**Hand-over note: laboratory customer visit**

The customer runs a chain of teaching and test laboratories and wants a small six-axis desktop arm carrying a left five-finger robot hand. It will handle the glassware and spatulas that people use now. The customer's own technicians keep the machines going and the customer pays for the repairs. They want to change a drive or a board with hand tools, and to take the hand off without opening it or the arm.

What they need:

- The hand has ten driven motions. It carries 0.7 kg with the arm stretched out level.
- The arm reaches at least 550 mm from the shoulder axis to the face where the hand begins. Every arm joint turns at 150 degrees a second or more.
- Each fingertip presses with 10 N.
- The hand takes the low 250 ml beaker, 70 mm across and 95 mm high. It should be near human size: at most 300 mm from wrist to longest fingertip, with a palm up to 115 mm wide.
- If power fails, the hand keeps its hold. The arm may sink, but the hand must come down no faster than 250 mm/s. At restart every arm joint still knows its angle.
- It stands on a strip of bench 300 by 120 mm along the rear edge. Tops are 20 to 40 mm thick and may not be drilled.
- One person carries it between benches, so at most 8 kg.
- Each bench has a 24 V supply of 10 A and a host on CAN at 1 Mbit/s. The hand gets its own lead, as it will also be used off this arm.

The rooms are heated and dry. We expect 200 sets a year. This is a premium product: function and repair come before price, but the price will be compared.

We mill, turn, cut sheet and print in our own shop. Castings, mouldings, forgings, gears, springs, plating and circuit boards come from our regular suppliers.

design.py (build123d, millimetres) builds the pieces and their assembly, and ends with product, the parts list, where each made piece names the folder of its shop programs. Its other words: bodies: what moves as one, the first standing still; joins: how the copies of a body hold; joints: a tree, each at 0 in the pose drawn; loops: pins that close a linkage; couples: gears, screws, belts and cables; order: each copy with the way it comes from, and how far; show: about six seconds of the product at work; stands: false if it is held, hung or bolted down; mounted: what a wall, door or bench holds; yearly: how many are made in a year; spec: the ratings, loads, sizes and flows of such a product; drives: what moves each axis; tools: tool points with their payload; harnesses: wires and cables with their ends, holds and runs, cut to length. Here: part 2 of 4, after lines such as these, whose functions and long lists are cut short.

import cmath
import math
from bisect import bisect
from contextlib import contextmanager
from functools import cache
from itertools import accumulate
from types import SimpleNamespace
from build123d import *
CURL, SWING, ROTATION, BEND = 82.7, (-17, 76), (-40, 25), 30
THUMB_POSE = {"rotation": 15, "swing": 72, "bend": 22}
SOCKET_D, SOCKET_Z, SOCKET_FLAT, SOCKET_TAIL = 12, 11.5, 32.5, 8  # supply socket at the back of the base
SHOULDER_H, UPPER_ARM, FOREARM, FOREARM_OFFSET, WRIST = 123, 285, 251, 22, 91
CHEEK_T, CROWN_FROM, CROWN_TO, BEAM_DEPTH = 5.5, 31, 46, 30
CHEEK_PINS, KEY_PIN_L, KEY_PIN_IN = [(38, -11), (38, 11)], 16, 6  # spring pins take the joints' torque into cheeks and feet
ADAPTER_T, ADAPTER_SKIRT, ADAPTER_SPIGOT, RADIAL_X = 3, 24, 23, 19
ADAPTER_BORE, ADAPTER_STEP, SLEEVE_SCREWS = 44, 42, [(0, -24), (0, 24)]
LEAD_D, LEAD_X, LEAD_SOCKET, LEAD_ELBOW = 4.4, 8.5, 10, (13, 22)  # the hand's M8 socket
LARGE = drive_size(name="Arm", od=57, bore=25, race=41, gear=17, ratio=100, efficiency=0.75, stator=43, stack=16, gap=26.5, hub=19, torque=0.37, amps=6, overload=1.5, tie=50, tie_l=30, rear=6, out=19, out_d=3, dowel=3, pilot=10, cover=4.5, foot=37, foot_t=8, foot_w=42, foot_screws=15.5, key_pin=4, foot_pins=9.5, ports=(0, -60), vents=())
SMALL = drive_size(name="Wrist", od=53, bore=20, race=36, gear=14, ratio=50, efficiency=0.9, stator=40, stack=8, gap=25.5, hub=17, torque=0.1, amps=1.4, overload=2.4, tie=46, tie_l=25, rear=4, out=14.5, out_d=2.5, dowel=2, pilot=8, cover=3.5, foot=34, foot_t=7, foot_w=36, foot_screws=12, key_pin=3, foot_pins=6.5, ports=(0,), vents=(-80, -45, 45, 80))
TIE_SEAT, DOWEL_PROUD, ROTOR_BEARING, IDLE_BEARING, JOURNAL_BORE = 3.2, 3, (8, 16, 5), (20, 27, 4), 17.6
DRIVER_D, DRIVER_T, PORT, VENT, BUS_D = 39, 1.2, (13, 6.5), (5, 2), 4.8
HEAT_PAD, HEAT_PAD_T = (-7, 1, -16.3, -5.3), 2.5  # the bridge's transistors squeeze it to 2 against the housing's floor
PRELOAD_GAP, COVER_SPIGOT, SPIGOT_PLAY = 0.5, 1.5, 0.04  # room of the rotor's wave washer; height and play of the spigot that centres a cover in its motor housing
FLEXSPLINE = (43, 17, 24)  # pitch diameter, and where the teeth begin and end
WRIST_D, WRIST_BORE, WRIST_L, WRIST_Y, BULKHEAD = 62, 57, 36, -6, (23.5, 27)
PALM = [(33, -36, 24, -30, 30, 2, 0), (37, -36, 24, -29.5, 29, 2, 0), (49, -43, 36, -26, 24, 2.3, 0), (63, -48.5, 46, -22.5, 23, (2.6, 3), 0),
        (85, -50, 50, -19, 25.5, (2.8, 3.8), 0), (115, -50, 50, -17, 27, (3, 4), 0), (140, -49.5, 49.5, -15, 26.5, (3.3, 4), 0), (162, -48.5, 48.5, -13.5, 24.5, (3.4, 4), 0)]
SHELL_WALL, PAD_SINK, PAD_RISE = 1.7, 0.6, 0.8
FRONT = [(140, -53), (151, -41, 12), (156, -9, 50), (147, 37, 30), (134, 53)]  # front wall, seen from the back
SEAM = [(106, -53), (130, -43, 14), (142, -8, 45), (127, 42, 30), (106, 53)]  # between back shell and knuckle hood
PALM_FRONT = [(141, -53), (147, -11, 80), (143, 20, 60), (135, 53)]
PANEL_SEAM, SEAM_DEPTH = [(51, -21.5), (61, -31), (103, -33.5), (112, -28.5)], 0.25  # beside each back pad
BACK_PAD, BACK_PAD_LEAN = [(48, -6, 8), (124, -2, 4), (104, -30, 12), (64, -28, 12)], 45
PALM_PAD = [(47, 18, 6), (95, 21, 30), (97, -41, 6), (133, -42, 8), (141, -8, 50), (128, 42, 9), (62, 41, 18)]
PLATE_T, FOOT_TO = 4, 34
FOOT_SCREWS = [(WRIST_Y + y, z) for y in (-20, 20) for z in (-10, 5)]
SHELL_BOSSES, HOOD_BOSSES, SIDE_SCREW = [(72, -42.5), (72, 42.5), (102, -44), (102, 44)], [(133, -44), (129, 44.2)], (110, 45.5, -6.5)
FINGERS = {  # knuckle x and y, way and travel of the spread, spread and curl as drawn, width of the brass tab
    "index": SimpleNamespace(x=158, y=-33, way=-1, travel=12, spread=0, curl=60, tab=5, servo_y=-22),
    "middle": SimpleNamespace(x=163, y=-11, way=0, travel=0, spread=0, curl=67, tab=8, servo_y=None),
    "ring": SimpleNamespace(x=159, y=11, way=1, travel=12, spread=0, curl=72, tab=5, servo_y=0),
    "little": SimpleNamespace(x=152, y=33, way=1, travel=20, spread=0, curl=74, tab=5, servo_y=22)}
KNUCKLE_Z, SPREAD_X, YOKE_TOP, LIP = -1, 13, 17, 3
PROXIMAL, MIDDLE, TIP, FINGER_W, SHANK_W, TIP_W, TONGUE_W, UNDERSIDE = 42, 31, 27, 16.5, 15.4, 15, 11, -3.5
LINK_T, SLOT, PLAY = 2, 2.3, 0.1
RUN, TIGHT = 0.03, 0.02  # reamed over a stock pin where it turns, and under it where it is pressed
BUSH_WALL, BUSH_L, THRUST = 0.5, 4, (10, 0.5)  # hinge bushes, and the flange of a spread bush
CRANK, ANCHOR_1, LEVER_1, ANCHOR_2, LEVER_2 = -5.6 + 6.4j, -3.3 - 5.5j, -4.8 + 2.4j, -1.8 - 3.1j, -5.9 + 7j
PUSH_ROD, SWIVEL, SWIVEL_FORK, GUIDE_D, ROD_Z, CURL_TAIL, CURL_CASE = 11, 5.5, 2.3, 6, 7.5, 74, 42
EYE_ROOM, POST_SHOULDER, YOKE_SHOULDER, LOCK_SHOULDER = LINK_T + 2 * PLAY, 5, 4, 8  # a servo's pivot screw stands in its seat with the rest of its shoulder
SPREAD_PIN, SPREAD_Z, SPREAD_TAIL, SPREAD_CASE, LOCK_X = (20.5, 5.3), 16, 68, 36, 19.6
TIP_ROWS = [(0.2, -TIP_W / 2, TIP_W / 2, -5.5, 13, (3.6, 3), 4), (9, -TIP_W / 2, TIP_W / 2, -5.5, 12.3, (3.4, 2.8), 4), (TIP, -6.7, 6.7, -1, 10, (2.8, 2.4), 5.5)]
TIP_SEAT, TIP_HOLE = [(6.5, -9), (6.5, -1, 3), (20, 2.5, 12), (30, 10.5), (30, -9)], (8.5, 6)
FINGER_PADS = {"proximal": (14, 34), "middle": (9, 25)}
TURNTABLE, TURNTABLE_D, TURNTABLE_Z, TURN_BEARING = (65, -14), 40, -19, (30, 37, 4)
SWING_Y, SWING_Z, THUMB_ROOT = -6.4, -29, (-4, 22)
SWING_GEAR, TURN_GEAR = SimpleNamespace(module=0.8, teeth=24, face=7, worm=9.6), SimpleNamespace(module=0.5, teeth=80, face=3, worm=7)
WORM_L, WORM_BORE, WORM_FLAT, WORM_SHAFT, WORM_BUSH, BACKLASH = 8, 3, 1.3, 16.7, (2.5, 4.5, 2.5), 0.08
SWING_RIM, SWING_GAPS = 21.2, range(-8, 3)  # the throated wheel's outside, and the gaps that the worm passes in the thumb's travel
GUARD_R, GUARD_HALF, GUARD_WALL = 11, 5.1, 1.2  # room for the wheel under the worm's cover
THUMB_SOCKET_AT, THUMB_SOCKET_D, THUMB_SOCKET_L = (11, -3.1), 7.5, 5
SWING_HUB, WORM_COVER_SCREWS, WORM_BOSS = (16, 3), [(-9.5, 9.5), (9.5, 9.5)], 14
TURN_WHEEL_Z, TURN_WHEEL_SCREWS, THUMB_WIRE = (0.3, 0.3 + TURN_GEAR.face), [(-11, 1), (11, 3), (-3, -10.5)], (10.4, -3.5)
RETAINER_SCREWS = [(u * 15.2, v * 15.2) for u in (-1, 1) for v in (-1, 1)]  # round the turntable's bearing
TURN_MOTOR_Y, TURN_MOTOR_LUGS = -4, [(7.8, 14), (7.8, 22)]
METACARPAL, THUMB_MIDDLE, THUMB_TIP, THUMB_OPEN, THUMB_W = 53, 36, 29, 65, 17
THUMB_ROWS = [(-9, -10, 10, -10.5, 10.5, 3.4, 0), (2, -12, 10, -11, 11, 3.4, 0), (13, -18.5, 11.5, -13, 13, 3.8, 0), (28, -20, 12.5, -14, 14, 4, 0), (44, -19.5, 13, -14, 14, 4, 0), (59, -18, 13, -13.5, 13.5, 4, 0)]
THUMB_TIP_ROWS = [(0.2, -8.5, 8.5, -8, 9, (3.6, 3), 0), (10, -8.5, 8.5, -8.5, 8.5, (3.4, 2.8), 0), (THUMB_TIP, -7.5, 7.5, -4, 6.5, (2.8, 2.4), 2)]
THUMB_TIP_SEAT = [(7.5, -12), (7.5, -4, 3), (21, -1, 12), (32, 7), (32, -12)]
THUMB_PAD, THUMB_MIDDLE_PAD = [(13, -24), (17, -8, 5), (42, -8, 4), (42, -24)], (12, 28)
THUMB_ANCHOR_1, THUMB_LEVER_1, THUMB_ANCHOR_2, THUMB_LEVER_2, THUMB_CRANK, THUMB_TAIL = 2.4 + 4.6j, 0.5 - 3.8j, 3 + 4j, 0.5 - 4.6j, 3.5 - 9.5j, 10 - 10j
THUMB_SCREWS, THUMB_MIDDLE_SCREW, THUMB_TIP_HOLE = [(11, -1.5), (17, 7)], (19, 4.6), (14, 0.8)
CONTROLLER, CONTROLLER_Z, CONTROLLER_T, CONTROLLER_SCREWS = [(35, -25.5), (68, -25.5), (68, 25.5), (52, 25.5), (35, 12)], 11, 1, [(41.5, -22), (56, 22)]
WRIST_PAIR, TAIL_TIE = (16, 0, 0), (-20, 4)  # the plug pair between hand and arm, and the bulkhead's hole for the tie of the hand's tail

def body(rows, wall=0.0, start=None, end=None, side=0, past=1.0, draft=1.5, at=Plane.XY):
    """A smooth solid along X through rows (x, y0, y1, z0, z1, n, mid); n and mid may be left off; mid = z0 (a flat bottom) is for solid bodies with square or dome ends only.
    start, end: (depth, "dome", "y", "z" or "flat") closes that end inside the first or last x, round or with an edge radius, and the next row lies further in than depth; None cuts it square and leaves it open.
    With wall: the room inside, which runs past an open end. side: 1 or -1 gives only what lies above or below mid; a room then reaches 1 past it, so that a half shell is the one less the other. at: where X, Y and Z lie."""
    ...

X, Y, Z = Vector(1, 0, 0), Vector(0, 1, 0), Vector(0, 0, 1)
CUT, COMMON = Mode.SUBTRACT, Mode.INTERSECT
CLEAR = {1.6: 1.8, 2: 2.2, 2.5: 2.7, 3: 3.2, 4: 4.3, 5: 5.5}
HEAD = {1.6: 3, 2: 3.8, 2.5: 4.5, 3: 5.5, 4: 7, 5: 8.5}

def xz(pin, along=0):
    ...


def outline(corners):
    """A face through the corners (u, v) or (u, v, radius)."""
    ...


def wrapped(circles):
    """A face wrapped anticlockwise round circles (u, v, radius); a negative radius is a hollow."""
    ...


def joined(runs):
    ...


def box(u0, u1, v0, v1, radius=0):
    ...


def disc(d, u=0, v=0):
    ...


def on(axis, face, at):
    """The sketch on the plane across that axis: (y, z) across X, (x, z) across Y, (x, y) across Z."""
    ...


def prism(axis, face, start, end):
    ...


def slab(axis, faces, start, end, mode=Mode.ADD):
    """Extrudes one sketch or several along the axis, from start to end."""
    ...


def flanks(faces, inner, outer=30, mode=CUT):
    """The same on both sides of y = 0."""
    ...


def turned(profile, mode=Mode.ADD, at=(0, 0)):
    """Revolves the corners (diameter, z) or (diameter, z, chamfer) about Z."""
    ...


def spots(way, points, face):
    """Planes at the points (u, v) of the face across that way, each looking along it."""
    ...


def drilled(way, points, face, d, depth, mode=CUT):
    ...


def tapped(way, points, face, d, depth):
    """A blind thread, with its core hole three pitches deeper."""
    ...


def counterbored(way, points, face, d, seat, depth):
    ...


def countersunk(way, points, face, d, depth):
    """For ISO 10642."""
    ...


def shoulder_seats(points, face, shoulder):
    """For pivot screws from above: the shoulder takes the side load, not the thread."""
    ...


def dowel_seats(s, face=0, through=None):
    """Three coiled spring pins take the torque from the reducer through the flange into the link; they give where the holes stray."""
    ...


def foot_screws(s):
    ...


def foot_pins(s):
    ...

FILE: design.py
def make_wrist_saddle():
    """Joins the feet of the bend drive to the back of the tool roll drive; x points to the hand."""
    s = SMALL
    near, far, back, front = s.half - s.end, s.half - s.cap_end, s.foot - s.foot_t, WRIST - s.end
    with BuildPart() as saddle:
        slab(X, disc(s.od), back, front)
        slab(Y, box(back, s.foot + 0.1, -30, 30), far, 30, CUT)
        slab(Y, box(back, s.foot + 0.1, -30, 30), -30, near, CUT)
        slab(X, box(near, 0, -s.foot_screws - 4, s.foot_screws + 4), back, front)
        tapped(Y, foot_screws(s), near, 3, 7.5)
        tapped(-Y, foot_screws(s), far, 3, 8)
        drilled(-Y, foot_pins(s), far, s.key_pin, KEY_PIN_IN + 0.5)
        counterbored(X, [(y, x) for x, y in s.ties[:s.rear]], back, 2.5, front - back - 5, front - back)
        slab(X, box(-30, 9, -7.5, 7.5, 3.2), back, s.foot + 0.1, CUT)  # way of the bus
        slab(X, box(-15, 9, -7.5, 7.5, 3.2), back, front, CUT)
    return saddle.part


def radial(x, d):
    """Six places round the wrist, each looking at its axis."""
    return [Rot(a, 0, 0) * Location(Plane((x, 0, d / 2), z_dir=-Z)) for a in range(0, 360, 60)]


ALONG_HAND = Rot(0, 90, 0)  # turned pieces have their z along the hand's x


def make_wrist_adapter():
    """The metal core that carries the hand; z = 0 is the hand's wrist face"""
    s = SMALL
    with BuildPart() as adapter:
        turned([(0, -ADAPTER_T - 2), (s.pilot - 0.03, -ADAPTER_T - 2, 0.3), (s.pilot - 0.03, -ADAPTER_T), (ADAPTER_STEP, -ADAPTER_T, 0.4), (ADAPTER_STEP, 0), (WRIST_BORE - 0.1, 0), (WRIST_BORE - 0.1, ADAPTER_SPIGOT, 0.8),
                (ADAPTER_BORE, ADAPTER_SPIGOT), (ADAPTER_BORE, CHEEK_T - ADAPTER_T), (0, CHEEK_T - ADAPTER_T)])
        drilled(Z, s.outs, -ADAPTER_T, CLEAR[s.out_d], CHEEK_T)
        dowel_seats(s, -ADAPTER_T, CHEEK_T)
        tapped(Z, SLEEVE_SCREWS, 0, 2, 4)
        with Locations(*[ALONG_HAND.inverse() * place for place in radial(RADIAL_X, WRIST_BORE)]):
            Cylinder(1.5, 18, mode=CUT)
        drilled(-X, [(0, LEAD_X)], WRIST_BORE / 2, LEAD_SOCKET + 0.4, 0.7)
        drilled(-X, [(0, LEAD_X)], WRIST_BORE / 2, 8, 10)  # M8 x 1 for the hand's socket, on the palm side
    return adapter.part


def make_adapter_sleeve():
    """The white skirt over the tool roll's bearing; it carries no load."""
    with BuildPart() as sleeve:
        turned([(ADAPTER_STEP + 0.2, -ADAPTER_T), (SMALL.od + 2, -ADAPTER_T), (SMALL.od + 2, -ADAPTER_SKIRT), (WRIST_D - 1, -ADAPTER_SKIRT, 1.5), (WRIST_D - 1, 0), (ADAPTER_STEP + 0.2, 0)])
        countersunk(Z, SLEEVE_SCREWS, -ADAPTER_T, 2, ADAPTER_T)
    return sleeve.part


# ================================================================ palm
def make_wrist_collar():
    with BuildPart() as collar:
        turned([(WRIST_BORE, 0, 0.5), (WRIST_D, 0, 0.3), (WRIST_D, WRIST_L - 5), (WRIST_D + 2, WRIST_L - 3.5), (WRIST_D + 2, WRIST_L, 0.8), (60.4, WRIST_L, 0.3), (60.4, PALM[0][0] - 0.2), (WRIST_BORE + 1, PALM[0][0] - 0.2),
                (WRIST_BORE + 1, BULKHEAD[1]), (34, BULKHEAD[1], 0.5), (34, BULKHEAD[0], 0.5), (WRIST_BORE, BULKHEAD[0])])
        countersunk(Z, [(-z, y - WRIST_Y) for y, z in FOOT_SCREWS], BULKHEAD[0], 3, 4)
        drilled(Z, [TAIL_TIE], BULKHEAD[0], CLEAR[3], 4)
        slab(X, wrapped([(0, -1, LEAD_SOCKET / 2 + 0.15), (0, LEAD_X, LEAD_SOCKET / 2 + 0.15)]), 25, 35, CUT)  # the socket clocks the hand in this notch
        with Locations(*[ALONG_HAND.inverse() * place for place in radial(RADIAL_X, WRIST_D + 0.6)]):  # six M3 hold the hand on the adapter
            Cylinder(CLEAR[3] / 2, 8, mode=CUT)
            Cone(3.86, 1.5, 2.36, align=(Align.CENTER, Align.CENTER, Align.MIN), mode=CUT)
    return collar.part


@cache
def palm(inset=0):
    """The palm's skin, or a skin that far inside it."""
    return body(PALM, inset, draft=0)


def behind(edge, shift=0):
    """All that lies on the wrist's side of an edge across the palm."""
    return outline([(20, edge[0][1]), *[(p[0] + shift, *p[1:]) for p in edge], (20, edge[-1][1])])


def ribbed(blank, floor, grooves):
    """Grooves in a pad, down to the surface of floor."""
    return blank.cut(*Compound(grooves).cut(floor).solids())


def back_pad_zone(side, margin=0):
    face = outline([(x, side * v, r) for x, v, r in BACK_PAD])
    face = Face(face.outer_wire().offset_2d(margin)) if margin else face
    return Rot(side * BACK_PAD_LEAN, 0, 0) * prism(Z, face, 22, 50)


def seam_line(side):
    """The line that sets the back panel off from the flank."""
    line = Wire.make_polygon([(x, side * v) for x, v in PANEL_SEAM], close=False)
    return line.fillet_2d(12, line.vertices().sort_by(Axis.X)[1:-1])


def panel_seam(side):
    return Rot(side * BACK_PAD_LEAN, 0, 0) * prism(Z, Face(seam_line(side).offset_2d(0.6)), 20, 50)


def palm_pad_zone(margin=0):
    face = outline(PALM_PAD)
    return prism(Z, Face(face.outer_wire().offset_2d(margin)) if margin else face, -32, -6)


def shell_bosses(points, flare, lean=0):
    """Threaded lugs on the side wall, which stand on the palm plate."""
    for x, y in points:
        add(prism(Z, wrapped([(x, y, 2.6), (x - lean, y + math.copysign(10, y), flare)]), 0, 24) & palm(SHELL_WALL - 0.5))
    tapped(Z, points, 0, 2, 5)


def make_back_shell():
    with BuildPart() as shell:
        add(palm())
        add(palm(SHELL_WALL), mode=CUT)
        slab(Z, behind(SEAM, -0.1), 0, 40, COMMON)
        add([back_pad_zone(side, 0.2) - palm(PAD_SINK) for side in (-1, 1)], mode=CUT)
        add([panel_seam(side) - palm(SEAM_DEPTH) for side in (-1, 1)], mode=CUT)  # as wide as the smallest ball mill leaves it
        shell_bosses(SHELL_BOSSES[:2], 12, 2.5)
        shell_bosses(SHELL_BOSSES[2:], 11.3, 1)
    return shell.part


def tab_x(finger):
    """Where the front wall's face lies over that finger."""
    return max(hit[0].X for hit in prism(Z, behind(FRONT), -1, 1).find_intersection_points(Axis((100, finger.y, 0), X)))


def make_knuckle_hood():
    top = KNUCKLE_Z + YOKE_TOP
    with BuildPart() as hood:
        add(palm())
        slab(Z, behind(FRONT), 0, 40, COMMON)
        slab(Z, behind(SEAM, 0.1), -1, 40, CUT)
        add(palm(SHELL_WALL) & prism(Z, behind(FRONT, -4.5) - [box(x, 170, y, 1.2 * y) for (x, _), y in zip(HOOD_BOSSES, (-44, 45.4))], -1, 40), mode=CUT)
        slab(X, outline([(-45, -1), (45.4, -1), (45.4, top + 0.6, 7.5), (-44, top + 0.6, 7)]), 134, 170, CUT)  # the yokes stand out here
        for f in FINGERS.values():
            slab(Z, box(round(tab_x(f)) - 2.5, 170, f.y - f.tab / 2 - 0.05, f.y + f.tab / 2 + 0.05, 1.6), top - 2, top + 4.2, CUT)
        shell_bosses(HOOD_BOSSES, 9.6)
    return hood.part


def knuckle_tab(width):
    """Brass block in the front wall over a yoke; it carries no load."""
    with BuildPart() as tab:
        slab(Z, outline([(0, -width / 2, 1.8), (3.5, -width / 2), (3.5, width / 2), (0, width / 2, 1.8)]), 0, 4)
    return tab.part


def make_knuckle_tab():
    return knuckle_tab(FINGERS["index"].tab)


def make_wide_knuckle_tab():
    return knuckle_tab(FINGERS["middle"].tab)


def thumb_dish(grow=0, depth=16):
    """The round recess in which the turntable stands."""
    return Pos(*TURNTABLE, TURNTABLE_Z + grow - 16) * Solid.make_cone(TURNTABLE_D / 2 + 15 + grow / 2, TURNTABLE_D / 2 + 15 + grow / 2 - 0.84 * depth, depth)


def make_palm_shell():
    x, y, z = SIDE_SCREW
    with BuildPart() as shell:
        add(palm())
        add((palm(SHELL_WALL) & prism(Z, box(20, 170, -60, 60), -22, 1)) - thumb_dish(SHELL_WALL) - prism(Z, box(20, TURNTABLE[0], -60, TURNTABLE[1]), -30, TURNTABLE_Z + SHELL_WALL), mode=CUT)
        slab(Z, behind(PALM_FRONT), -40, -0.1, COMMON)
        add(thumb_dish(depth=18), mode=CUT)
        drilled(Z, [TURNTABLE], TURNTABLE_Z - 1, TURNTABLE_D + 1, 6)
        add(palm_pad_zone(0.2) - palm(PAD_SINK), mode=CUT)
        for side in (-1, 1):
            add(prism(Z, outline([(x - 4, side * y), (x + 4, side * y), (x + 16, side * 55), (x - 16, side * 55)]), -16, -0.1) & palm(SHELL_WALL - 0.5))
            counterbored(Y * -side, [(x, z)], side * (y + 6), 2, 4.5, 6)
    return shell.part


def back_pad_form(side):
    """The pad's ribbed outside with all that lies under it, and the seat that takes that away."""
    grooves = [Rot(side * BACK_PAD_LEAN, 0, 0) * prism(Z, outline([(x, -33 * side), (x + 1.2, -33 * side), (x - 8.8, side), (x - 10, side)]), 20, 52) for x in range(58, 128, 3)]
    return ribbed(back_pad_zone(side) & palm(-PAD_RISE), palm(-0.3), grooves), palm(PAD_SINK)


def palm_pad_form():
    grooves = [prism(Z, box(x, x + 1.1, -46, 46), -34, -4) for x in range(52, 136, 3)]
    return ribbed(palm_pad_zone() & palm(-PAD_RISE), palm(-0.3), grooves), palm(PAD_SINK)


def pad(form):
    outside, seat = form
    with BuildPart() as rubber:
        add(outside)
        add(seat, mode=CUT)
    return rubber.part


def make_back_pad():
    return pad(back_pad_form(1))


def make_outer_back_pad():
    return pad(back_pad_form(-1))


def make_palm_pad():
    return pad(palm_pad_form())


TURN_WORM_X = TURNTABLE[0] - (TURN_GEAR.teeth * TURN_GEAR.module + TURN_GEAR.worm) / 2
SWING_WORM_Y = SWING_Y + (SWING_GEAR.teeth * SWING_GEAR.module + SWING_GEAR.worm) / 2
RETAINER_HOLES = [(TURNTABLE[0] + u, TURNTABLE[1] + v) for u, v in RETAINER_SCREWS]


def make_palm_plate():
    edge = SIDE_SCREW[1]
    tongues = [c for f in FINGERS.values() for c in ((f.x - SPREAD_X, f.y, 5), (f.x - SPREAD_X - (3 if f.y < -20 else 9), f.y + 11, -3))][:-1]
    with BuildPart() as plate:
        slab(Z, outline([(BULKHEAD[1], WRIST_Y - 24), (38, WRIST_Y - 24, 6), (52, -40, 10), (70, -edge, 10), (122, -edge), (122, edge), (71, edge, 6), (54, 36, 10), (38, WRIST_Y + 24, 6), (BULKHEAD[1], WRIST_Y + 24)]), -PLATE_T, 0)
        slab(Z, wrapped([(120, -edge, 0), (*HOOD_BOSSES[0], 2.8), *tongues, (*HOOD_BOSSES[1], 2.8), (120, edge, 0)]), -PLATE_T, 0)
        slab(Z, [disc(5.6, *p) for p in SHELL_BOSSES[2:]], -PLATE_T, 0)
        slab(X, [box(WRIST_Y + side * 16.5, WRIST_Y + side * 24, -13.5, 8.5) for side in (-1, 1)], BULKHEAD[1], FOOT_TO)  # feet on the collar's bulkhead
        drilled(X, FOOT_SCREWS, BULKHEAD[1], 3, FOOT_TO - BULKHEAD[1])
        flanks(box(SIDE_SCREW[0] - 3, SIDE_SCREW[0] + 3, SIDE_SCREW[2] - 2.2, -PLATE_T), edge - 5, edge, Mode.ADD)
        for side in (-1, 1):
            drilled(Y * -side, [SIDE_SCREW[::2]], side * edge, 2, 5)
        neck = outline([(BULKHEAD[1], WRIST_Y - 24), (TURNTABLE[0], WRIST_Y - 24), (72, 4), (44, WRIST_Y + 24, 6), (BULKHEAD[1], WRIST_Y + 24)])  # thicker under the troughs
        slab(Z, [disc(TURN_BEARING[1] + 5, *TURNTABLE), neck, *(wrapped([(*TURNTABLE, 16), (*p, 2.6)]) for p in RETAINER_HOLES)], -1.5 - TURN_BEARING[2], -PLATE_T)
        turned([(0, 0), (TURN_BEARING[1] - 2, 0), (TURN_BEARING[1] - 2, -1.5), (TURN_BEARING[1] - 0.01, -1.5), (TURN_BEARING[1] - 0.01, -5.2), (TURN_BEARING[1] + 0.6, -5.5), (0, -5.5)], CUT, TURNTABLE)
        drilled(-Z, RETAINER_HOLES, 0, 2, 6)
        post = TURN_MOTOR_Y - WORM_SHAFT + WORM_BUSH[2]
        slab(Z, box(TURN_WORM_X - 4.2, TURN_WORM_X + 4.2, post, TURN_MOTOR_Y + 2, 1.6), -2.6, 0, CUT)  # trough for the worm
        slab(Z, box(TURN_WORM_X - 4.67, TURN_WORM_X + 4.67, TURN_MOTOR_Y - 2, 40, 1.6), -3.3, 0, CUT)  # its edges cradle the motor
        slab(Z, box(TURN_WORM_X - 2.5, TURN_WORM_X + 2.5, -40, post - 4), -0.8, 0, CUT)
        slab(Z, box(TURN_WORM_X - 3.3, TURN_WORM_X + 3.3, post - 6.2, post, 1), -0.8, CONTROLLER_Z)  # carries the worm's far end
        drilled(Y, [(TURN_WORM_X, sum(TURN_WHEEL_Z) / 2)], post - 6.2, WORM_BUSH[1] - TIGHT, 6.2)
        drilled(-Z, [(TURN_WORM_X + u, TURN_MOTOR_Y + v) for u, v in TURN_MOTOR_LUGS], 0, 2, PLATE_T + 2)
        for f in FINGERS.values():
            tail, sway = f.x - CURL_TAIL, -f.way * f.travel / 6
            slab(Z, box(tail + 3.2, tail + CURL_CASE + 5.2, f.y - 5.7 + min(sway, 0), f.y + 5.7 + max(sway, 0), 1.6), -PLATE_T - 2, 0, CUT)
            posts = [(tail, f.y, KNUCKLE_Z + ROD_Z)] + ([(f.x - SPREAD_TAIL, f.servo_y, KNUCKLE_Z + SPREAD_Z)] if f.way else [])
            for x, y, z in posts:
                slab(Z, disc(5.6, x, y), 0, z - EYE_ROOM / 2)
                shoulder_seats([(x, y)], z - EYE_ROOM / 2, POST_SHOULDER)
            drilled(-Z, [(f.x - SPREAD_X, f.y)], 0, 5, PLATE_T)
            if not f.way:
                drilled(-Z, [(f.x - LOCK_X, f.y)], 0, 2.51, PLATE_T)
        slab(Z, disc(4.6, *CONTROLLER_SCREWS[1]), 0, CONTROLLER_Z)
        tapped(-Z, CONTROLLER_SCREWS, CONTROLLER_Z, 2, 5)
        drilled(Z, SHELL_BOSSES + HOOD_BOSSES, -PLATE_T, CLEAR[2], PLATE_T)
        slab(Z, outline([(60, 14, 3), (76, 14, 3), (72, 36, 3), (60, 33, 3)]), -PLATE_T, 0, CUT)
    return plate.part


def make_spread_bush():
    """One from each side of the plate: the flanges take the finger's moment. Pressing closes the bore by 0.015"""
    with BuildPart() as bush:
        turned([(3.07, 0.1 - PLATE_T / 2), (5.02, 0.1 - PLATE_T / 2, 0.2), (5.02, 0), (THRUST[0], 0), (THRUST[0], THRUST[1], 0.2), (3.07, THRUST[1])])
    return bush.part


def make_bearing_retainer():
    """Clamps the outer ring of the turntable's bearing on its shoulder"""
    with BuildPart() as ring:
        slab(Z, [disc(TURN_BEARING[1] + 5), *(wrapped([(0, 0, 16), (*p, 2.6)]) for p in RETAINER_SCREWS)], 0, 1)
        drilled(Z, [(0, 0)], 0, TURN_BEARING[1] - 2, 1)
        drilled(Z, RETAINER_SCREWS, 0, CLEAR[2], 1)
    return ring.part


def make_hand_controller():
    with BuildPart() as board:
        slab(Z, outline(CONTROLLER), 0, CONTROLLER_T)
        drilled(Z, CONTROLLER_SCREWS, 0, CLEAR[2], CONTROLLER_T)
    return board.part


# ================================================================ fingers: each piece has its joint on the y axis and its back toward +z
def finger_body(stations, bottom=UNDERSIDE, radius=4.5):
    """A flat back with round edges, through stations (x, height of the back, width)."""
    loft([on(X, outline([(-width / 2, bottom), (width / 2, bottom), (width / 2, top, radius), (-width / 2, top, radius)]), x) for x, top, width in stations], ruled=True)


def pin_holes(points, d):
    drilled(Y, points, -20, d, 40)


def press_holes(points, width):
    """For 2 mm pins, with a lead-in on the side they come from."""
    pin_holes(points, 2 - TIGHT)
    with Locations(*spots(Y, points, -width / 2)):
        Cone(1.3, 0.9, 0.4, align=(Align.CENTER, Align.CENTER, Align.MIN), mode=CUT)


def bush_seat(pin_d):
    pin_holes([(0, 0)], pin_d + 2 * BUSH_WALL - TIGHT)


def yoke(spreads):
    half, gap, back = FINGER_W / 2, TONGUE_W / 2 + PLAY, -LOCK_X - 2.3
    floor, ceiling = -KNUCKLE_Z - PLATE_T - THRUST[1] - 0.02, -KNUCKLE_Z + THRUST[1] + 0.02
    with BuildPart() as part:
        finger_body([(-SPREAD_PIN[0] - 2.5, YOKE_TOP, FINGER_W), (-LIP - 0.2, YOKE_TOP, FINGER_W)], -8.2, 4)
        slab(Y, [wrapped([(0, 0, 4), (-4, 0, 4)]), box(-6, -0.2, -8.2, 0, 2)], -half, half)
        slab(Y, outline([(-30, -9), (-8, -9), (-10, -6), (back, -6), (back, 0), (-30, 0)]), -half, half, CUT)
        slab(Y, box(-30, -16.5, SPREAD_Z - EYE_ROOM / 2, 20), -half, half, CUT)  # seat of the spread servo's eye
        slab(Y, box(-30, 7 - SPREAD_X, floor, ceiling, 1.6), -half, half, CUT)  # straddles the palm plate on the flanges of its bushes
        slab(Y, outline([(back, floor - 0.5), (back + 0.5, floor), (back + 0.5, ceiling), (back, ceiling)]), -half, half, CUT)
        drilled(-X, [(0, ROD_Z)], 0, GUIDE_D, 30)  # the swivel slides here, so that no side load reaches the push rod or the servo
        slab(Y, box(-30, -16, ROD_Z - 2.15, ROD_Z + 2.15), -half, half, CUT)  # the servo's rod swings aside as the finger spreads
        slab(X, box(-gap, gap, ROD_Z - 2.15, ROD_Z + 2.15, 1.6), -30, 5, CUT)
        slab(X, box(-gap, gap, -0.6, 12, 1.6), -8.4, 5, CUT)
        slab(X, box(-gap, gap, -3.8, 12, 1.6), -4.2, 5, CUT)
        slab(X, box(-gap, gap, -5.2, 12, 1.6), -1.5, 5, CUT)
        slab(Y, box(-0.2, 5, -9, 0), -gap, gap, CUT)
        slab(Y, box(-7.2, 0, -9, 0), -SLOT / 2, SLOT / 2, CUT)
        pin_holes([(0, 0)], 2.51)
        press_holes([xz(ANCHOR_1)], FINGER_W)
        drilled(Z, [(-SPREAD_X, 0)], -9, 3 - TIGHT, 15)
        drilled(-Z, [(-SPREAD_X, 0)], YOKE_TOP, 4.5, 8)  # a punch reaches the swivel's pin here
        if spreads:
            shoulder_seats([(-SPREAD_PIN[0], side * SPREAD_PIN[1]) for side in (-1, 1)], SPREAD_Z - EYE_ROOM / 2, YOKE_SHOULDER)
        else:
            drilled(Z, [(-LOCK_X, 0)], -6, 2.5, LOCK_SHOULDER)  # a shoulder screw from the palm side locks it
            drilled(Z, [(-LOCK_X, 0)], -6, 2, 12)
    return part.part


def make_yoke():
    return yoke(True)


def make_fixed_yoke():
    return yoke(False)


def pad_seat(span, top=0.5):
    """Side view of the notch in which a finger pad sits."""
    return outline([(span[0] - 1.5, top - 10), (span[1] + 1.5, top - 10), (span[1] - 1, top, 2), (span[0] + 1, top, 2)])


def make_proximal_phalanx():
    half, gap = FINGER_W / 2, TONGUE_W / 2 + PLAY
    with BuildPart() as phalanx:
        finger_body([(0.2 - LIP, YOKE_TOP - 0.5, FINGER_W), (10, 14.1, FINGER_W)])
        finger_body([(10, 13.8, SHANK_W), (PROXIMAL + LIP - 0.2, 13.8, SHANK_W)], radius=5)
        slab(Y, disc(11, PROXIMAL), -SHANK_W / 2, SHANK_W / 2)
        slab(Y, [wrapped([(0, 0, 4.3), (-4, 0, 4.3)]), outline([(-4, -0.2), (9.5, -0.2, 2), (13, -4), (-4, -4)])], -half, half, CUT)  # clears the yoke
        slab(Y, wrapped([(*xz(CRANK), 2.3), (0, 0, 3), (6, 2, 0), (6, 8.7, 0)]), -TONGUE_W / 2, TONGUE_W / 2)
        slab(Z, box(6, PROXIMAL + 10, -gap, gap, 2.2), -6, 12, CUT)
        slab(Y, outline([(-9, -4), (9, -4), (9, 2), (-1.8, 2), (-1.8, 10), (-9, 10)]), -SLOT / 2, SLOT / 2, CUT)
        slab(Y, pad_seat(FINGER_PADS["proximal"]), -half, half, CUT)
        bush_seat(2.5)
        press_holes([xz(CRANK)], TONGUE_W)
        press_holes([(PROXIMAL, 0), xz(ANCHOR_2, PROXIMAL)], SHANK_W)
    return phalanx.part


def make_middle_phalanx():
    half, gap = TIP_W / 2, TONGUE_W / 2 + PLAY
    with BuildPart() as phalanx:
        finger_body([(LIP + 0.2, 13.3, TIP_W), (MIDDLE - 0.2, 13.3, TIP_W)])
        slab(Y, disc(7.4, MIDDLE), -half, half)
        slab(Y, disc(11.8), -half, half, CUT)
        slab(Y, wrapped([(*xz(LEVER_1), 2.2), (0, 0, 2.4), (4, -0.9, -1.6), (7, -1, 0), (7, 8, 0), (-10, 5.2, 0)]), -TONGUE_W / 2, TONGUE_W / 2)
        slab(Y, disc(23.2) & box(-10, 7, 5.2, 12), -TONGUE_W / 2, TONGUE_W / 2)  # knuckle that closes the joint as it bends
        slab(Z, box(7, MIDDLE + 10, -gap, gap, 2.2), -6, 11.7, CUT)
        slab(Y, box(-11, 10, -4, 5.2), -SLOT / 2, SLOT / 2, CUT)
        slab(Y, pad_seat(FINGER_PADS["middle"]), -half, half, CUT)
        bush_seat(2)
        press_holes([xz(LEVER_1)], TONGUE_W)
        press_holes([(MIDDLE, 0)], TIP_W)
    return phalanx.part


@cache
def tip_body(thumb=False, inset=0):
    return body(THUMB_TIP_ROWS if thumb else TIP_ROWS, inset, end=(8, "dome"), draft=0)


def make_fingertip():
    with BuildPart() as tip:
        add(tip_body())
        slab(Y, [outline(TIP_SEAT), outline([(11, 12.6), (14, 10.9, 3), (28, 8.2), (28, 14), (11, 14)])], -10, 10, CUT)  # pad seat and nail
        slab(Y, outline([(0, -2.8), (4.5, -6), (0, -6)]), -10, 10, CUT)
        flanks(wrapped([(0, 0, 4), (0, -3, 4)]), TONGUE_W / 2)
        slab(Y, wrapped([(*xz(LEVER_2), 2.1), (0, 0, 2.8), (5, -1, 0), (5, 9.1, 0)]), -TONGUE_W / 2, TONGUE_W / 2)
        slab(Y, box(-9, -2.4, -4, 10), -SLOT / 2, SLOT / 2, CUT)
        bush_seat(2)
        press_holes([xz(LEVER_2)], TONGUE_W)
        drilled(Y, [TIP_HOLE], -FINGER_W / 2, 3, 4)
    return tip.part


def tip_pad(thumb):
    seat = THUMB_TIP_SEAT if thumb else TIP_SEAT
    with BuildPart() as rubber:
        add(ribbed(tip_body(thumb) & prism(Y, outline(seat), -10, 10), tip_body(thumb, 0.3), [prism(Y, box(x, x + 0.7, -12, 3), -10, 10) for x in range(10, 22, 2)]))
    return rubber.part


def make_fingertip_pad():
    return tip_pad(False)


def finger_pad(span, width, top=0.5, groove=3):
    """A ribbed block with a groove for the link."""
    face = top - 6.3
    with BuildPart() as rubber:
        slab(X, outline([(-width / 2, face, 3.5), (width / 2, face, 3.5), (width / 2, top + 1), (-width / 2, top + 1)]), span[0] - 2, span[1] + 2)
        slab(Y, pad_seat(span, top), -10, 10, COMMON)
        slab(Y, [box(x - 0.35, x + 0.35, face - 1, face + 0.35) for x in range(span[0] + 2, span[1], 2)], -10, 10, CUT)
        slab(X, box(-1.8, 1.8, top - groove, top + 2, 0.6), span[0] - 2, span[1] + 2, CUT)
    return rubber.part


def make_proximal_pad():
    return finger_pad(FINGER_PADS["proximal"], SHANK_W, groove=4.2)


def make_middle_pad():
    return finger_pad(FINGER_PADS["middle"], TIP_W)


def link(length, bows=(), thick=LINK_T):
    """A flat link from the origin along x. It bows aside at (x, y), to pass a joint's pin."""
    spine = [(0, 0), *bows, (length, 0)]
    with BuildPart() as bar:
        slab(Z, [wrapped([(*a, 1.4), (*b, 1.4)]) for a, b in zip(spine, spine[1:])] + [disc(4.2), disc(4.2, length)], -thick / 2, thick / 2)
        drilled(Z, [(0, 0), (length, 0)], -thick / 2, 2 + RUN, thick)
    return bar.part


def make_push_rod():
    return link(PUSH_ROD)


def make_long_link():
    length = abs(PROXIMAL + LEVER_1 - ANCHOR_1)
    return link(length, [(length - 5, 0.8)])


def make_short_link():
    return link(abs(MIDDLE + LEVER_2 - ANCHOR_2), [(3.2, -0.7)])


def make_swivel():
    """A crosshead with two forks at right angles: the servo's rod at the origin, the push rod at z = SWIVEL"""
    d, end = GUIDE_D - 0.05, SWIVEL_FORK
    with BuildPart() as swivel:
        turned([(0, -end), (d, -end, 0.3), (d, SWIVEL + end, 0.3), (0, SWIVEL + end)])
        slab(Z, box(-SLOT / 2, SLOT / 2, -d, d), -end, end, CUT)
        slab(Z, box(-d, d, -SLOT / 2, SLOT / 2), SWIVEL - end, SWIVEL + end, CUT)
        drilled(X, [(0, 0)], -d, 2 - TIGHT, 2 * d)
        pin_holes([(0, SWIVEL)], 2 - TIGHT)
    return swivel.part

# ================================================================ thumb
def make_turntable():
    bore, face, wheel = TURN_BEARING[0], TURNTABLE_Z, SWING_GEAR.face / 2 + PLAY
    lug = wrapped([(SWING_Y, SWING_Z, 3.6), (SWING_Y + 4.5, face, 0), (SWING_Y - 4.5, face, 0)])
    with BuildPart() as table:
        turned([(0, face), (TURNTABLE_D, face, 0.5), (TURNTABLE_D, face + 2), (bore + 2, face + 2), (bore + 2, -5.5), (bore + 0.01, -5.5), (bore + 0.01, -2.55, 0.3), (0, -2.55)])
        slab(Z, disc(WORM_BOSS - 0.03, 0, SWING_WORM_Y), face - 2, face)  # over the swing motor; it centres the worm's cover
        slab(Z, box(-wheel, wheel, SWING_Y - 7, SWING_Y + 7, 1.6), face, face + 1.2, CUT)  # the wheel dips in here
        slab(X, lug, -15.1, -12.1)
        slab(X, lug, wheel, wheel + 3.5)
        drilled(X, [(SWING_Y, SWING_Z)], -16, 3 - TIGHT, 24)
        drilled(-Z, [(0, SWING_WORM_Y)], 0, 12.2, -face)
        drilled(Z, [(0, SWING_WORM_Y)], face - 2, 4.05, 2)
        countersunk(Z, [(-4.5, SWING_WORM_Y), (4.5, SWING_WORM_Y)], face - 2, 1.6, 2)
        tapped(Z, WORM_COVER_SCREWS, face, 2, 6)
        tapped(-Z, TURN_WHEEL_SCREWS, -2.55, 2, 6)
        drilled(-Z, [THUMB_WIRE], 0, 6, -face)  # the thumb servo's lead
        drilled(Z, [THUMB_SOCKET_AT], face, THUMB_SOCKET_D, THUMB_SOCKET_L)
        drilled(-Z, [(-1, -4)], 0, 7, -face - 4)
    return table.part


def make_worm_cover():
    """Encloses the swing worm, the wheel's rim and their mesh, and carries the worm's far end; z = 0 is the turntable's face, and the worm stands on the z axis."""
    screws = [(x, SWING_WORM_Y - y) for x, y in WORM_COVER_SCREWS]
    y, z, wheel, flank = SWING_WORM_Y - SWING_Y, TURNTABLE_Z - SWING_Z, SWING_GEAR.face / 2, GUARD_HALF + GUARD_WALL
    arch = lambda r: wrapped([(y - r, 0, 0), (y + r, 0, 0), (y, z, r)])
    with BuildPart() as room:
        slab(X, arch(GUARD_R), -GUARD_HALF, GUARD_HALF)
        fillet([e for e in room.edges() if abs(e.center().X) > 1 and e.center().Z > 1], 2.1)
    with BuildPart() as cover:
        slab(X, arch(GUARD_R + GUARD_WALL), -flank, flank)
        fillet([e for e in cover.edges() if abs(e.center().X) > 1 and e.center().Z > 1], 3)
        slab(Z, outline([(-12.2, 3.7, 3), (-12.2, -5, 3), (-6, -9.5, 6), (6, -9.5, 6), (12.2, -5, 3), (12.2, 3.7, 3)]), 0, 7)
        turned([(0, 0), (WORM_BOSS + 3.6, 0), (WORM_BOSS + 3.6, WORM_SHAFT, 2), (0, WORM_SHAFT)])
        add(room.part, mode=CUT)
        slab(Z, box(-15, 0.4 - wheel, y - SWING_HUB[0] / 2 - 0.3, 40, 1.6), 0, 2 * y, CUT)  # the wheel's hub and the bracket swing here
        slab(X, box(y - 4.8, y + 4.8, 0, z + 3.9), 0, flank, CUT)  # the axle's lug
        drilled(Z, [(0, 0)], 0, WORM_BOSS, WORM_SHAFT - WORM_BUSH[2])
        drilled(Z, [(0, 0)], 0, WORM_BUSH[1] - TIGHT, WORM_SHAFT)
        counterbored(-Z, screws, WORM_SHAFT, 2, WORM_SHAFT - 5, WORM_SHAFT)
    return cover.part


def tooth_half(g, r):
    """Half the angle that an involute tooth takes up at that radius."""
    pitch = g.teeth * g.module / 2
    involute = lambda r: math.tan(a := math.acos(min(pitch * math.cos(math.radians(20)) / r, 1))) - a
    return (math.pi * g.module / 2 - BACKLASH) / (2 * pitch) + involute(pitch) - involute(r)


def wheel_teeth(g, start, end):
    """Involute teeth at the worm's lead angle; half way up, a gap lies on +x."""
    pitch = g.teeth * g.module / 2
    twist = (end - start) * g.module / g.worm / pitch
    point = lambda r, a: Vector(r * math.cos(a - twist / 2), r * math.sin(a - twist / 2), start)
    runs = [[point(r, (k + 0.5) * math.tau / g.teeth + side * tooth_half(g, r)) for r in (pitch - 1.25 * g.module, pitch, pitch + g.module)[::-side]] for k in range(g.teeth) for side in (-1, 1)]
    add(Solid.extrude_linear_with_rotation(joined(runs), (0, 0, start), (0, 0, end - start), math.degrees(twist)))


def rotation_wheel_hub():
    """Its spigot centres it in the bearing, whose inner ring it clamps."""
    bore = TURN_BEARING[0]
    turned([(0, -2.5), (bore - 0.02, -2.5, 0.3), (bore - 0.02, -1.5), (bore + 2, -1.5), (bore + 2, -1.1), (bore + 4.2, -1.1), (bore + 4.2, TURN_WHEEL_Z[0]), (0, TURN_WHEEL_Z[0])])


def make_rotation_wheel():
    with BuildPart() as wheel:
        wheel_teeth(TURN_GEAR, *TURN_WHEEL_Z)
        rotation_wheel_hub()
        slab(Z, disc(TURN_BEARING[0] + 1), *TURN_WHEEL_Z, CUT)
        drilled(Z, [(0, SWING_WORM_Y)], -3, 12.6, 6)
        drilled(Z, [THUMB_WIRE], -3, 6, 6)
        countersunk(-Z, TURN_WHEEL_SCREWS, TURN_WHEEL_Z[0], 2, 6)
    return wheel.part


def worm_gap(g, z):
    """Section of the gap on +x that the worm generates at that height. There its thread is a rack that rolls on the pitch circle."""
    pitch, centres, slope, rise = g.teeth * g.module / 2, (g.teeth * g.module + g.worm) / 2, math.tan(math.radians(20)), g.module / 2
    root = centres - math.sqrt((g.worm / 2 + 1.25 * g.module) ** 2 - z ** 2)

    def rack(x, side):
        return rise * math.atan2(z, centres - x) + side * (math.pi * g.module / 4 + BACKLASH / 2 - (math.hypot(centres - x, z) - g.worm / 2) * slope)

    def contact(x, side):
        out = math.hypot(centres - x, z)
        y = (pitch - x) / (rise * z / out ** 2 + side * slope * (centres - x) / out)
        return Vector(x, y, z).rotate(Axis.Z, math.degrees((rack(x, side) - y) / pitch))

    left, right = ([contact(root + (SWING_RIM / 2 + 0.1 - root) * k / 6, side) for k in range(7)] for side in (-1, 1))
    floor = [left[0], *(Vector(root, 0, z).rotate(Axis.Z, math.degrees((rack(root, side) + side * BACKLASH) / pitch)) for side in (-1, 1)), right[0]]
    sides = [Edge.make_spline(flank, parameters=list(range(7))) for flank in (left[::-1], right)]
    return Wire([sides[0], *map(Edge.make_line, floor, floor[1:]), sides[1], Edge.make_line(right[-1], left[-1])])


def swing_wheel_blank():
    half = SWING_GEAR.face / 2
    with BuildPart() as blank:
        turned([(3 + RUN, -half - SWING_HUB[1]), (SWING_HUB[0], -half - SWING_HUB[1]), (SWING_HUB[0], -half), (SWING_RIM, -half, 0.5), (SWING_RIM, half, 0.5), (3 + RUN, half)])
    return blank.part


def make_swing_wheel():
    """Throated: its teeth wrap round the worm and bear on a line across the face. Where the worm never comes, the rim is plain."""
    g, half = SWING_GEAR, SWING_GEAR.face / 2
    gap = Solid.make_loft([worm_gap(g, (half + 0.1) * k / 3) for k in range(-3, 4)])
    with BuildPart() as wheel:
        add(swing_wheel_blank())
        Torus(SWING_WORM_Y - SWING_Y, g.worm / 2 - g.module, mode=CUT)
        for k in SWING_GAPS:
            add(Rot(0, 0, k * 360 / g.teeth) * gap, mode=CUT)
        slab(Z, Rot(0, 0, -THUMB_POSE["swing"]) * box(-3.52, 3.52, -10, 10), -10, -half - 0.2, CUT)  # jaws that drive the bracket
    return wheel.part


def worm_blank(g):
    """Chamfered to below the root, so that the thread has no feather edges."""
    tip, face, half = g.worm + 2 * g.module, g.worm - 3 * g.module, WORM_L / 2
    with BuildPart() as blank:
        turned([(0, -half), (face, -half), (tip, 1.5 * g.module - half), (tip, half - 1.5 * g.module), (face, half), (0, half)])
    return blank.part


def worm(g):
    lead, root, top, slope = math.pi * g.module, g.worm / 2 - 1.25 * g.module, g.worm / 2 + g.module + 0.1, math.tan(math.radians(20))
    half = lambda r: lead / 4 + (r - g.worm / 2) * slope
    gap = Face(Wire.make_polygon([(root, 0, -half(root)), (top, 0, -half(top)), (top, 0, half(top)), (root, 0, half(root))]))
    groove = Solid.sweep(gap, Wire([Edge.make_helix(lead, lead, g.worm / 2)]), is_frenet=True)
    turns = math.ceil(WORM_L / 2 / lead + 0.4)
    with BuildPart() as screw:
        add(worm_blank(g))
        for k in range(-turns, turns):
            add(Pos(0, 0, k * lead) * groove, mode=CUT)
        slab(Z, disc(WORM_BORE) & box(-2, WORM_FLAT, -2, 2), -WORM_L / 2, WORM_L / 2, CUT)  # driven by the flat of the motor's shaft, and set with retaining compound
    return screw.part


def make_worm():
    return worm(TURN_GEAR)


def make_swing_worm():
    return worm(SWING_GEAR)


def turned_by(pin, angle):
    """A point x + z j after curling by the angle."""
    return pin * cmath.exp(-1j * math.radians(angle))


def make_thumb_bracket():
    """The swing axis is x."""
    root, wheel = complex(*THUMB_ROOT), -SWING_GEAR.face / 2 - 0.2
    anchor = root + turned_by(THUMB_ANCHOR_1, -THUMB_OPEN)
    with BuildPart() as bracket:
        slab(Y, wrapped([(-12, -3.5, 0), (wheel, -3.5, 0), (wheel, 11, 0), (*THUMB_ROOT, 3.8), (*xz(anchor), 2.2), (-12, 16, -3), (-12, 8, 0)]), -3.5, 3.5)
        slab(Y, box(-12, 2, root.imag + 0.8, 32), -SLOT / 2, SLOT / 2, CUT)
        flanks(box(-10.8, -5, 4.5, 14, 2.1), 3.2)  # sunk panel with two holes
        pin_holes([(-9.3, 11), (-6.5, 11)], 1.5)
        drilled(X, [(0, 0)], -12, 3 + RUN, 10)
        pin_holes([THUMB_ROOT], 2.5 + RUN)
        pin_holes([xz(anchor)], 2 - TIGHT)
    return bracket.part


@cache
def thumb_body(inset=0):
    return body(THUMB_ROWS, inset, start=(9, "z"), draft=0, at=Plane.XZ)


def thumb_housing(side):
    """One half of the first segment. The screws' heads lie in the half on the +y side, and the pins are pressed into the other."""
    ear, anchor, pin_d = THUMB_W / 2 + PLAY, xz(THUMB_ANCHOR_2, METACARPAL), 2 + (RUN if side > 0 else -TIGHT)
    with BuildPart() as half:
        add(thumb_body())
        slab(Y, outline([(-12, -25), (44, -25), (44, 3, 14), (55, 15), (-12, 15)]), side * 0.02, side * 20, COMMON)
        add(prism(Y, outline(THUMB_PAD), -20, 20) - thumb_body(PAD_SINK), mode=CUT)
        slab(Y, wrapped([(METACARPAL, 0, 8), (METACARPAL - 3.5, 8.6, 1.8), (METACARPAL - 10, 0, 8)]), side * ear, side * 11.2)
        slab(Y, outline([(-12, -14), (3.5, -14), (5.8, -3, 2), (22, 0), (22, 4), (12, 4.6, 2), (6, 7.9, 2), (-12, 7.9)]), 0, side * 3.6, CUT)  # bracket and link
        slab(Y, outline([(1, -19), (7.2, -19), (7.2, -13.5), (18, -13.5), (18, -4.4), (1, -4.4, 2.1)]), 0, side * (LINK_T / 2 + 0.4), CUT)  # the servo's tail and lead
        slab(Y, box(38, 50, -12.8, 0), 0, side * 2.6, CUT)  # the servo's rod
        slab(Y, outline([(13.2, -15.6, 2.1), (42.4, -16.2, 2.1), (42.4, -3.5), (64, -3.5), (64, 10), (21, 9.6, 3), (21, -1.5, 2), (13.2, -4.4, 2.1)]), 0, side * ear, CUT)
        slab(Y, box(44, 64, -12, 0), 0, side * ear, CUT)
        slab(Y, outline([(24, -12, 3), (42, -12, 3), (42, 7, 3), (24, 7, 3)]), 0, side * 11.2, CUT)
        slab(Y, disc(4.4, *THUMB_SCREWS[0]), side * 0.02, side * 4)
        drilled(Y * side, [xz(THUMB_TAIL)], 0, pin_d, 5.5)
        drilled(Y * side, [xz(THUMB_TAIL)], 0, 1.8, 6.3)
        drilled(Y * side, [anchor], 0, pin_d, 12)
        if side > 0:
            drilled(Y, [(0, 0), (METACARPAL, 0)], 0, 2.5 + RUN, 15)
            drilled(-Y, [(0, 0), (METACARPAL, 0)], 15, 5, 5.1)
            counterbored(-Y, THUMB_SCREWS, 15, 2, 9, 15)
        else:
            drilled(-Y, [(0, 0), (METACARPAL, 0)], 0, 2, 15)
            tapped(-Y, THUMB_SCREWS, 0, 2, 5)
    return half.part


def make_thumb_inner_housing():
    return thumb_housing(1)


def make_thumb_outer_housing():
    return thumb_housing(-1)


def thumb_pad_form():
    zone = prism(Y, Face(outline(THUMB_PAD).outer_wire().offset_2d(-0.2)), -20, 20)
    return ribbed(zone & thumb_body(-0.6), thumb_body(-0.25), [prism(Y, box(x, x + 0.7, -24, -10), -20, 20) for x in range(19, 40, 2)]), thumb_body(PAD_SINK)


def make_thumb_pad():
    return pad(thumb_pad_form())


def thumb_phalanx(side):
    """One half of the thumb's middle phalanx."""
    half = THUMB_W / 2
    sweep_from, sweep_to = THUMB_ANCHOR_2, turned_by(THUMB_ANCHOR_2, -follows(THUMB_ANCHOR_1, METACARPAL, THUMB_LEVER_1, BEND))
    with BuildPart() as phalanx:
        finger_body([(0, 9, THUMB_W), (THUMB_MIDDLE - 0.2, 9, THUMB_W)], -6)
        with Locations(Rot(90, 0, 0)):
            add(Solid.revolve(on(Y, outline([(0, -half), (9.2, -half, 3), (9.2, half, 3), (0, half)]), 0), 360, Axis.Z))
        slab(Y, disc(9, THUMB_MIDDLE), -half, half)
        slab(Y, wrapped([(*xz(THUMB_CRANK), 2.3), (1, -3, 5)]), -4, 4)
        slab(Y, box(-12, 50, -15, 12), side * 0.02, side * 10, COMMON)
        slab(Y, outline([(-12, -14), (9, -14), (9, -6.5), (32, -8), (32, 0.2), (14, 3), (4, 7.6, 3), (-3.5, 7.6, 2.1), (-6, 2), (-12, 2)]), 0, side * SLOT / 2, CUT)  # links and the servo's eye
        slab(Y, disc(15.2, THUMB_MIDDLE), 0, side * (TONGUE_W / 2 + PLAY), CUT)
        slab(Y, outline([(THUMB_MIDDLE - 6.8, -7), (THUMB_MIDDLE + 1, -7), (THUMB_MIDDLE + 1, -4.5), (THUMB_MIDDLE - 3.6, -3)]), -half, half, CUT)
        slab(Y, wrapped([(*xz(sweep_from), 1.55), (*xz(sweep_to), 1.55)]), -half, half, CUT)  # the housing's link pin passes here
        slab(Y, pad_seat(THUMB_MIDDLE_PAD, -2.5), -half, half, CUT)
        bush_seat(2.5)
        pin_holes([xz(THUMB_LEVER_1), xz(THUMB_CRANK), (THUMB_MIDDLE, 0)], 2 + (RUN if side > 0 else -TIGHT))
        if side > 0:
            counterbored(-Y, [THUMB_MIDDLE_SCREW], half, 2, 4.5, half)
        else:
            drilled(-Y, [THUMB_MIDDLE_SCREW], 0, 2, half)
    return phalanx.part


def make_thumb_inner_phalanx():
    return thumb_phalanx(1)


def make_thumb_outer_phalanx():
    return thumb_phalanx(-1)


def make_thumb_middle_pad():
    return finger_pad(THUMB_MIDDLE_PAD, THUMB_W, -2.5)


def make_thumb_tip():
    with BuildPart() as tip:
        add(tip_body(True))
        slab(Y, [outline(THUMB_TIP_SEAT), outline([(11, 9), (14, 7.4, 3), (30, 4.8), (30, 11), (11, 11)])], -10, 10, CUT)  # pad seat and nail
        flanks(wrapped([(0, 0, 4.8), (0, -7, 4.8)]), TONGUE_W / 2)
        slab(Y, disc(13.8), -TONGUE_W / 2, TONGUE_W / 2)
        slab(Y, box(-8, 4, -10, 0.2), -SLOT / 2, SLOT / 2, CUT)
        bush_seat(2)
        press_holes([xz(THUMB_LEVER_2)], TONGUE_W)
        drilled(-Y, [THUMB_TIP_HOLE], THUMB_W / 2, 3, 3.5)
    return tip.part


def make_thumb_tip_pad():
    return tip_pad(True)


def make_thumb_long_link():
    return link(abs(METACARPAL + THUMB_LEVER_1 - THUMB_ANCHOR_1))


def make_thumb_short_link():
    return link(abs(THUMB_MIDDLE + THUMB_LEVER_2 - THUMB_ANCHOR_2))


def follows(anchor, length, lever, angle):
    """How far a crossed link curls the next joint when this one is curled by the angle."""
    bar, straight, curled = abs(length + lever - anchor), anchor - length, turned_by(anchor, -angle) - length
    spread = lambda a: math.acos((abs(a) ** 2 + abs(lever) ** 2 - bar ** 2) / (2 * abs(a) * abs(lever)))
    return -math.degrees(cmath.phase(curled / straight) + math.copysign(1, (lever / straight).imag) * (spread(curled) - spread(straight)))


# ================================================================ bought parts
@cache
def cap_screw(d, length):
    with BuildPart() as screw:
        turned([(0, d), (HEAD[d], d, 0.1 * d), (HEAD[d], 0), (d, 0), (d, -length, 0.12 * d), (0, -length)])
        slab(Z, key_socket(0.8 * d), 0.45 * d, d, CUT)
    return screw.part


@cache
def flat_screw(d, length):
    with BuildPart() as screw:
        turned([(0, 0), (2.24 * d, 0), (d, -0.62 * d), (d, -length, 0.1 * d), (0, -length)])
        slab(Z, key_socket(0.65 * d), -0.44 * d, 0, CUT)
    return screw.part


@cache
def pivot_screw(shoulder, thread):
    """Shoulder 2.5, thread M2."""
    with BuildPart() as screw:
        turned([(0, 1.3), (4.5, 1.3, 0.4), (4.5, 0), (2.49, 0), (2.49, -shoulder), (2, -shoulder), (2, -shoulder - thread, 0.2), (0, -shoulder - thread)])
        slab(Z, key_socket(1.5), 0.2, 1.3, CUT)
    return screw.part


def key_socket(flats):
    return outline([(flats / math.sqrt(3) * math.cos(k * math.pi / 3), flats / math.sqrt(3) * math.sin(k * math.pi / 3)) for k in range(6)])


@cache
def dowel(d, length):
    with BuildPart() as pin:
        turned([(0, 0), (d, 0, 0.1 * d), (d, length, 0.1 * d), (0, length)])
    return pin.part


@cache
def sleeve(bore, d, length):
    """A plain bush, or a coiled spring pin."""
    with BuildPart() as tube:
        turned([(bore, 0), (d, 0, 0.06 * d), (d, length, 0.06 * d), (bore, length)])
    return tube.part


def make_knuckle_post():
    """Binding post: a headed pin with an M1.6 thread in its end."""
    length = FINGER_W + PLAY
    with BuildPart() as post:
        turned([(0, 1.3), (4.5, 1.3, 0.4), (4.5, 0), (2.49, 0), (2.49, -length, 0.15), (1.6, -length), (1.6, 4 - length), (0, 4 - length)])
        slab(Z, key_socket(1.5), 0.2, 1.3, CUT)
    return post.part


def make_wave_washer():
    with BuildPart() as washer:
        slab(Z, disc(ROTOR_BEARING[1] - 0.2) - disc(ROTOR_BEARING[1] - 3), -0.1, PRELOAD_GAP)
    return washer.part


def make_heat_pad():
    with BuildPart() as gap_filler:
        slab(Z, box(*HEAT_PAD), -HEAT_PAD_T, 0)
    return gap_filler.part


@cache
def bearing_ring(size, outer):
    bore, outside, width = size
    wall = 0.36 * (outside - bore)
    inside, across = (bore + wall + 0.2, outside) if outer else (bore, bore + wall)
    with BuildPart() as ring:
        turned([(inside, 0, 0.15), (across, 0, 0.15), (across, width, 0.15), (inside, width, 0.15)])
    return ring.part


def roller_size(s):
    return s.bore, s.race, s.race_end - 2


def reducer_ring(s):
    """The ring gear or circular spline, with a sliding seat for the rotor's front bearing."""
    seat, (spline, teeth_from, _) = ROTOR_BEARING[1] + 0.01, FLEXSPLINE
    with BuildPart() as ring:
        turned([(s.race - 4, -s.race_end), (s.race - 0.03, -s.race_end), (s.race - 0.03, -s.gear_face), (s.od, -s.gear_face, 0.3), (s.od, -s.gear_end, 0.3), (s.stator, -s.gear_end), (s.stator, -s.gear_end - 1, 0.2), (s.stator - 2, -s.gear_end - 1),
                (s.stator - 2, -s.gear_end), (21, -s.gear_end), (21, -s.gear_end - 3.5), (seat, -s.gear_end - 3.5, 0.3), (seat, 1.5 - s.gear_end), (13.5, 1.5 - s.gear_end), (13.5, 2.5 - s.gear_end), (s.race - 4, 2.5 - s.gear_end)])
        if s is LARGE:
            turned([(0, -s.gear_face - 1.8), (spline + 1, -s.gear_face - 1.8), (spline + 1, -teeth_from), (spline + 0.3, -teeth_from), (spline + 0.3, 2.5 - s.gear_end), (0, 2.5 - s.gear_end)], CUT)
        drilled(-Z, s.ties, 0, CLEAR[2.5], s.gear_end)
        drilled(-Z, s.ring_pins, -s.gear_face, s.dowel, KEY_PIN_IN + 0.5)
    return ring.part


def make_arm_flexspline():
    s, (spline, _, end) = LARGE, FLEXSPLINE
    with BuildPart() as cup:
        turned([(0, -s.race_end), (s.bore + 5, -s.race_end), (s.bore + 5, -s.race_end - 3), (spline, -s.race_end - 3, 0.3), (spline, -end), (spline - 1.2, -end), (spline - 1.2, -s.race_end - 3.6),
                (s.bore, -s.race_end - 3.6), (s.bore, -s.race_end - 6), (0, -s.race_end - 6)])
        drilled(-Z, s.outs, -s.race_end, s.out_d, 5.6)
        drilled(-Z, s.dowels, -s.race_end, s.dowel, DOWEL_PROUD + 1)
    return cup.part


def make_arm_wave_generator():
    spline, start, end = FLEXSPLINE
    with BuildPart() as cam:
        turned([(0, -start), (spline - 1.5, -start), (spline - 1.5, -end), (28, -end), (28, -start - 2), (10, -start - 2), (10, -end), (0, -end)])
        slab(Z, disc(5) & box(-3, 2.02, -3, 3), -end, 0, CUT)
    return cam.part


def reducer_carrier(s):
    planet, orbit = (s.race - 13) / 2 - 0.4, (s.race + 5) / 4
    with BuildPart() as carrier:
        turned([(0, -s.race_end), (s.bore + 5, -s.race_end), (s.bore + 5, -s.race_end - 1), (s.race - 5, -s.race_end - 1), (s.race - 5, -s.race_end - 6), (0, -s.race_end - 6)])
        slab(Z, [Rot(0, 0, a) * disc(planet, orbit) for a in (30, 150, 270)], 3 - s.gear_end, -s.race_end - 6)
        drilled(-Z, s.outs, -s.race_end, s.out_d, 5.6)
        drilled(-Z, s.dowels, -s.race_end, s.dowel, DOWEL_PROUD + 1)
    return carrier.part


def reducer_sun(s):
    with BuildPart() as sun:
        slab(Z, disc(9), 3 - s.gear_end, -s.race_end - 6.5)
        slab(Z, disc(5) & box(-3, 2.02, -3, 3), -s.gear_end, 0, CUT)
    return sun.part


def stator(s):
    end = s.stack_from + s.stack
    with BuildPart() as stack:
        turned([(s.gap, -s.stack_from), (s.stator, -s.stack_from), (s.stator, -end), (s.gap, -end)])
        turned([(s.gap + 2, 3.5 - s.stack_from, 1), (s.stator - 3, 3.5 - s.stack_from, 1), (s.stator - 3, -end - 3.5, 1), (s.gap + 2, -end - 3.5, 1)])
        for low, high in ((0.8 - s.stack_from, 0), (-s.end, -end - 0.8)):  # between the coils
            slab(Z, [Rot(0, 0, a) * box(10, 25, -0.4, 0.4) for a in range(15, 360, 30)], low, high, CUT)
    return stack.part


def rotor(s):
    with BuildPart() as magnets:
        slab(Z, disc(s.gap - 0.8) - disc(s.hub), -s.stack_from - s.stack, -s.stack_from)
        slab(Z, [Rot(0, 0, k * 360 / 14) * box(s.gap / 2 - 2.2, s.gap / 2, -0.25, 0.25) for k in range(14)], -s.end, 0, CUT)
    return magnets.part


def make_encoder_magnet():
    with BuildPart() as magnet:
        slab(Z, disc(6), 0, 2.5)
    return magnet.part


def make_supply_socket():
    """Push-pull socket with four pins, so that the live lead has the sleeves; its flange's back is on z = 0."""
    with BuildPart() as socket:
        turned([(0, -SOCKET_TAIL), (SOCKET_D, -SOCKET_TAIL), (SOCKET_D, 0), (14.5, 0), (14.5, 3, 0.4), (9, 3), (9, -4), (0, -4)])
        drilled(Z, [(u, v) for u in (-1.7, 1.7) for v in (-1.7, 1.7)], -4, 1.3, 5, Mode.ADD)
    return socket.part


def make_hand_socket():
    """M8 A-coded socket with four pins; its shoulder is on z = 0."""
    with BuildPart() as socket:
        turned([(0, -6), (8, -6, 0.4), (8, 0), (LEAD_SOCKET, 0), (LEAD_SOCKET, 5, 0.4), (8, 5), (8, 11, 0.3), (5.8, 11), (5.8, 5), (0, 5)])
    return socket.part


def make_hand_plug():
    """The angled M8 plug that is moulded on the hand's lead; its mouth is on z = 0."""
    height, reach = LEAD_ELBOW
    with BuildPart() as plug:
        turned([(0, 0.2), (5.6, 0.2), (5.6, 6), (8, 6), (8, 0), (10, 0, 0.4), (10, 8), (9, 8), (9, height + 5, 1.5), (0, height + 5)])
        slab(Y, disc(7.6, 0, height), -reach, 0)
    return plug.part


def make_port_grommet():
    """Squeezed into a drive's side port, with a dab of silicone, once the bus is plugged; the barrel's face is at x = 0."""
    half = PORT[0] / 2 + 0.15
    with BuildPart() as grommet:
        slab(Z, outline([(-3.5, -half, 0.6), (2.5, -half, 2), (2.5, half, 2), (-3.5, half, 0.6)]), -PORT[1] / 2, PORT[1] / 2)
        drilled(X, [(0, 0)], -4, BUS_D, 7)
    return grommet.part
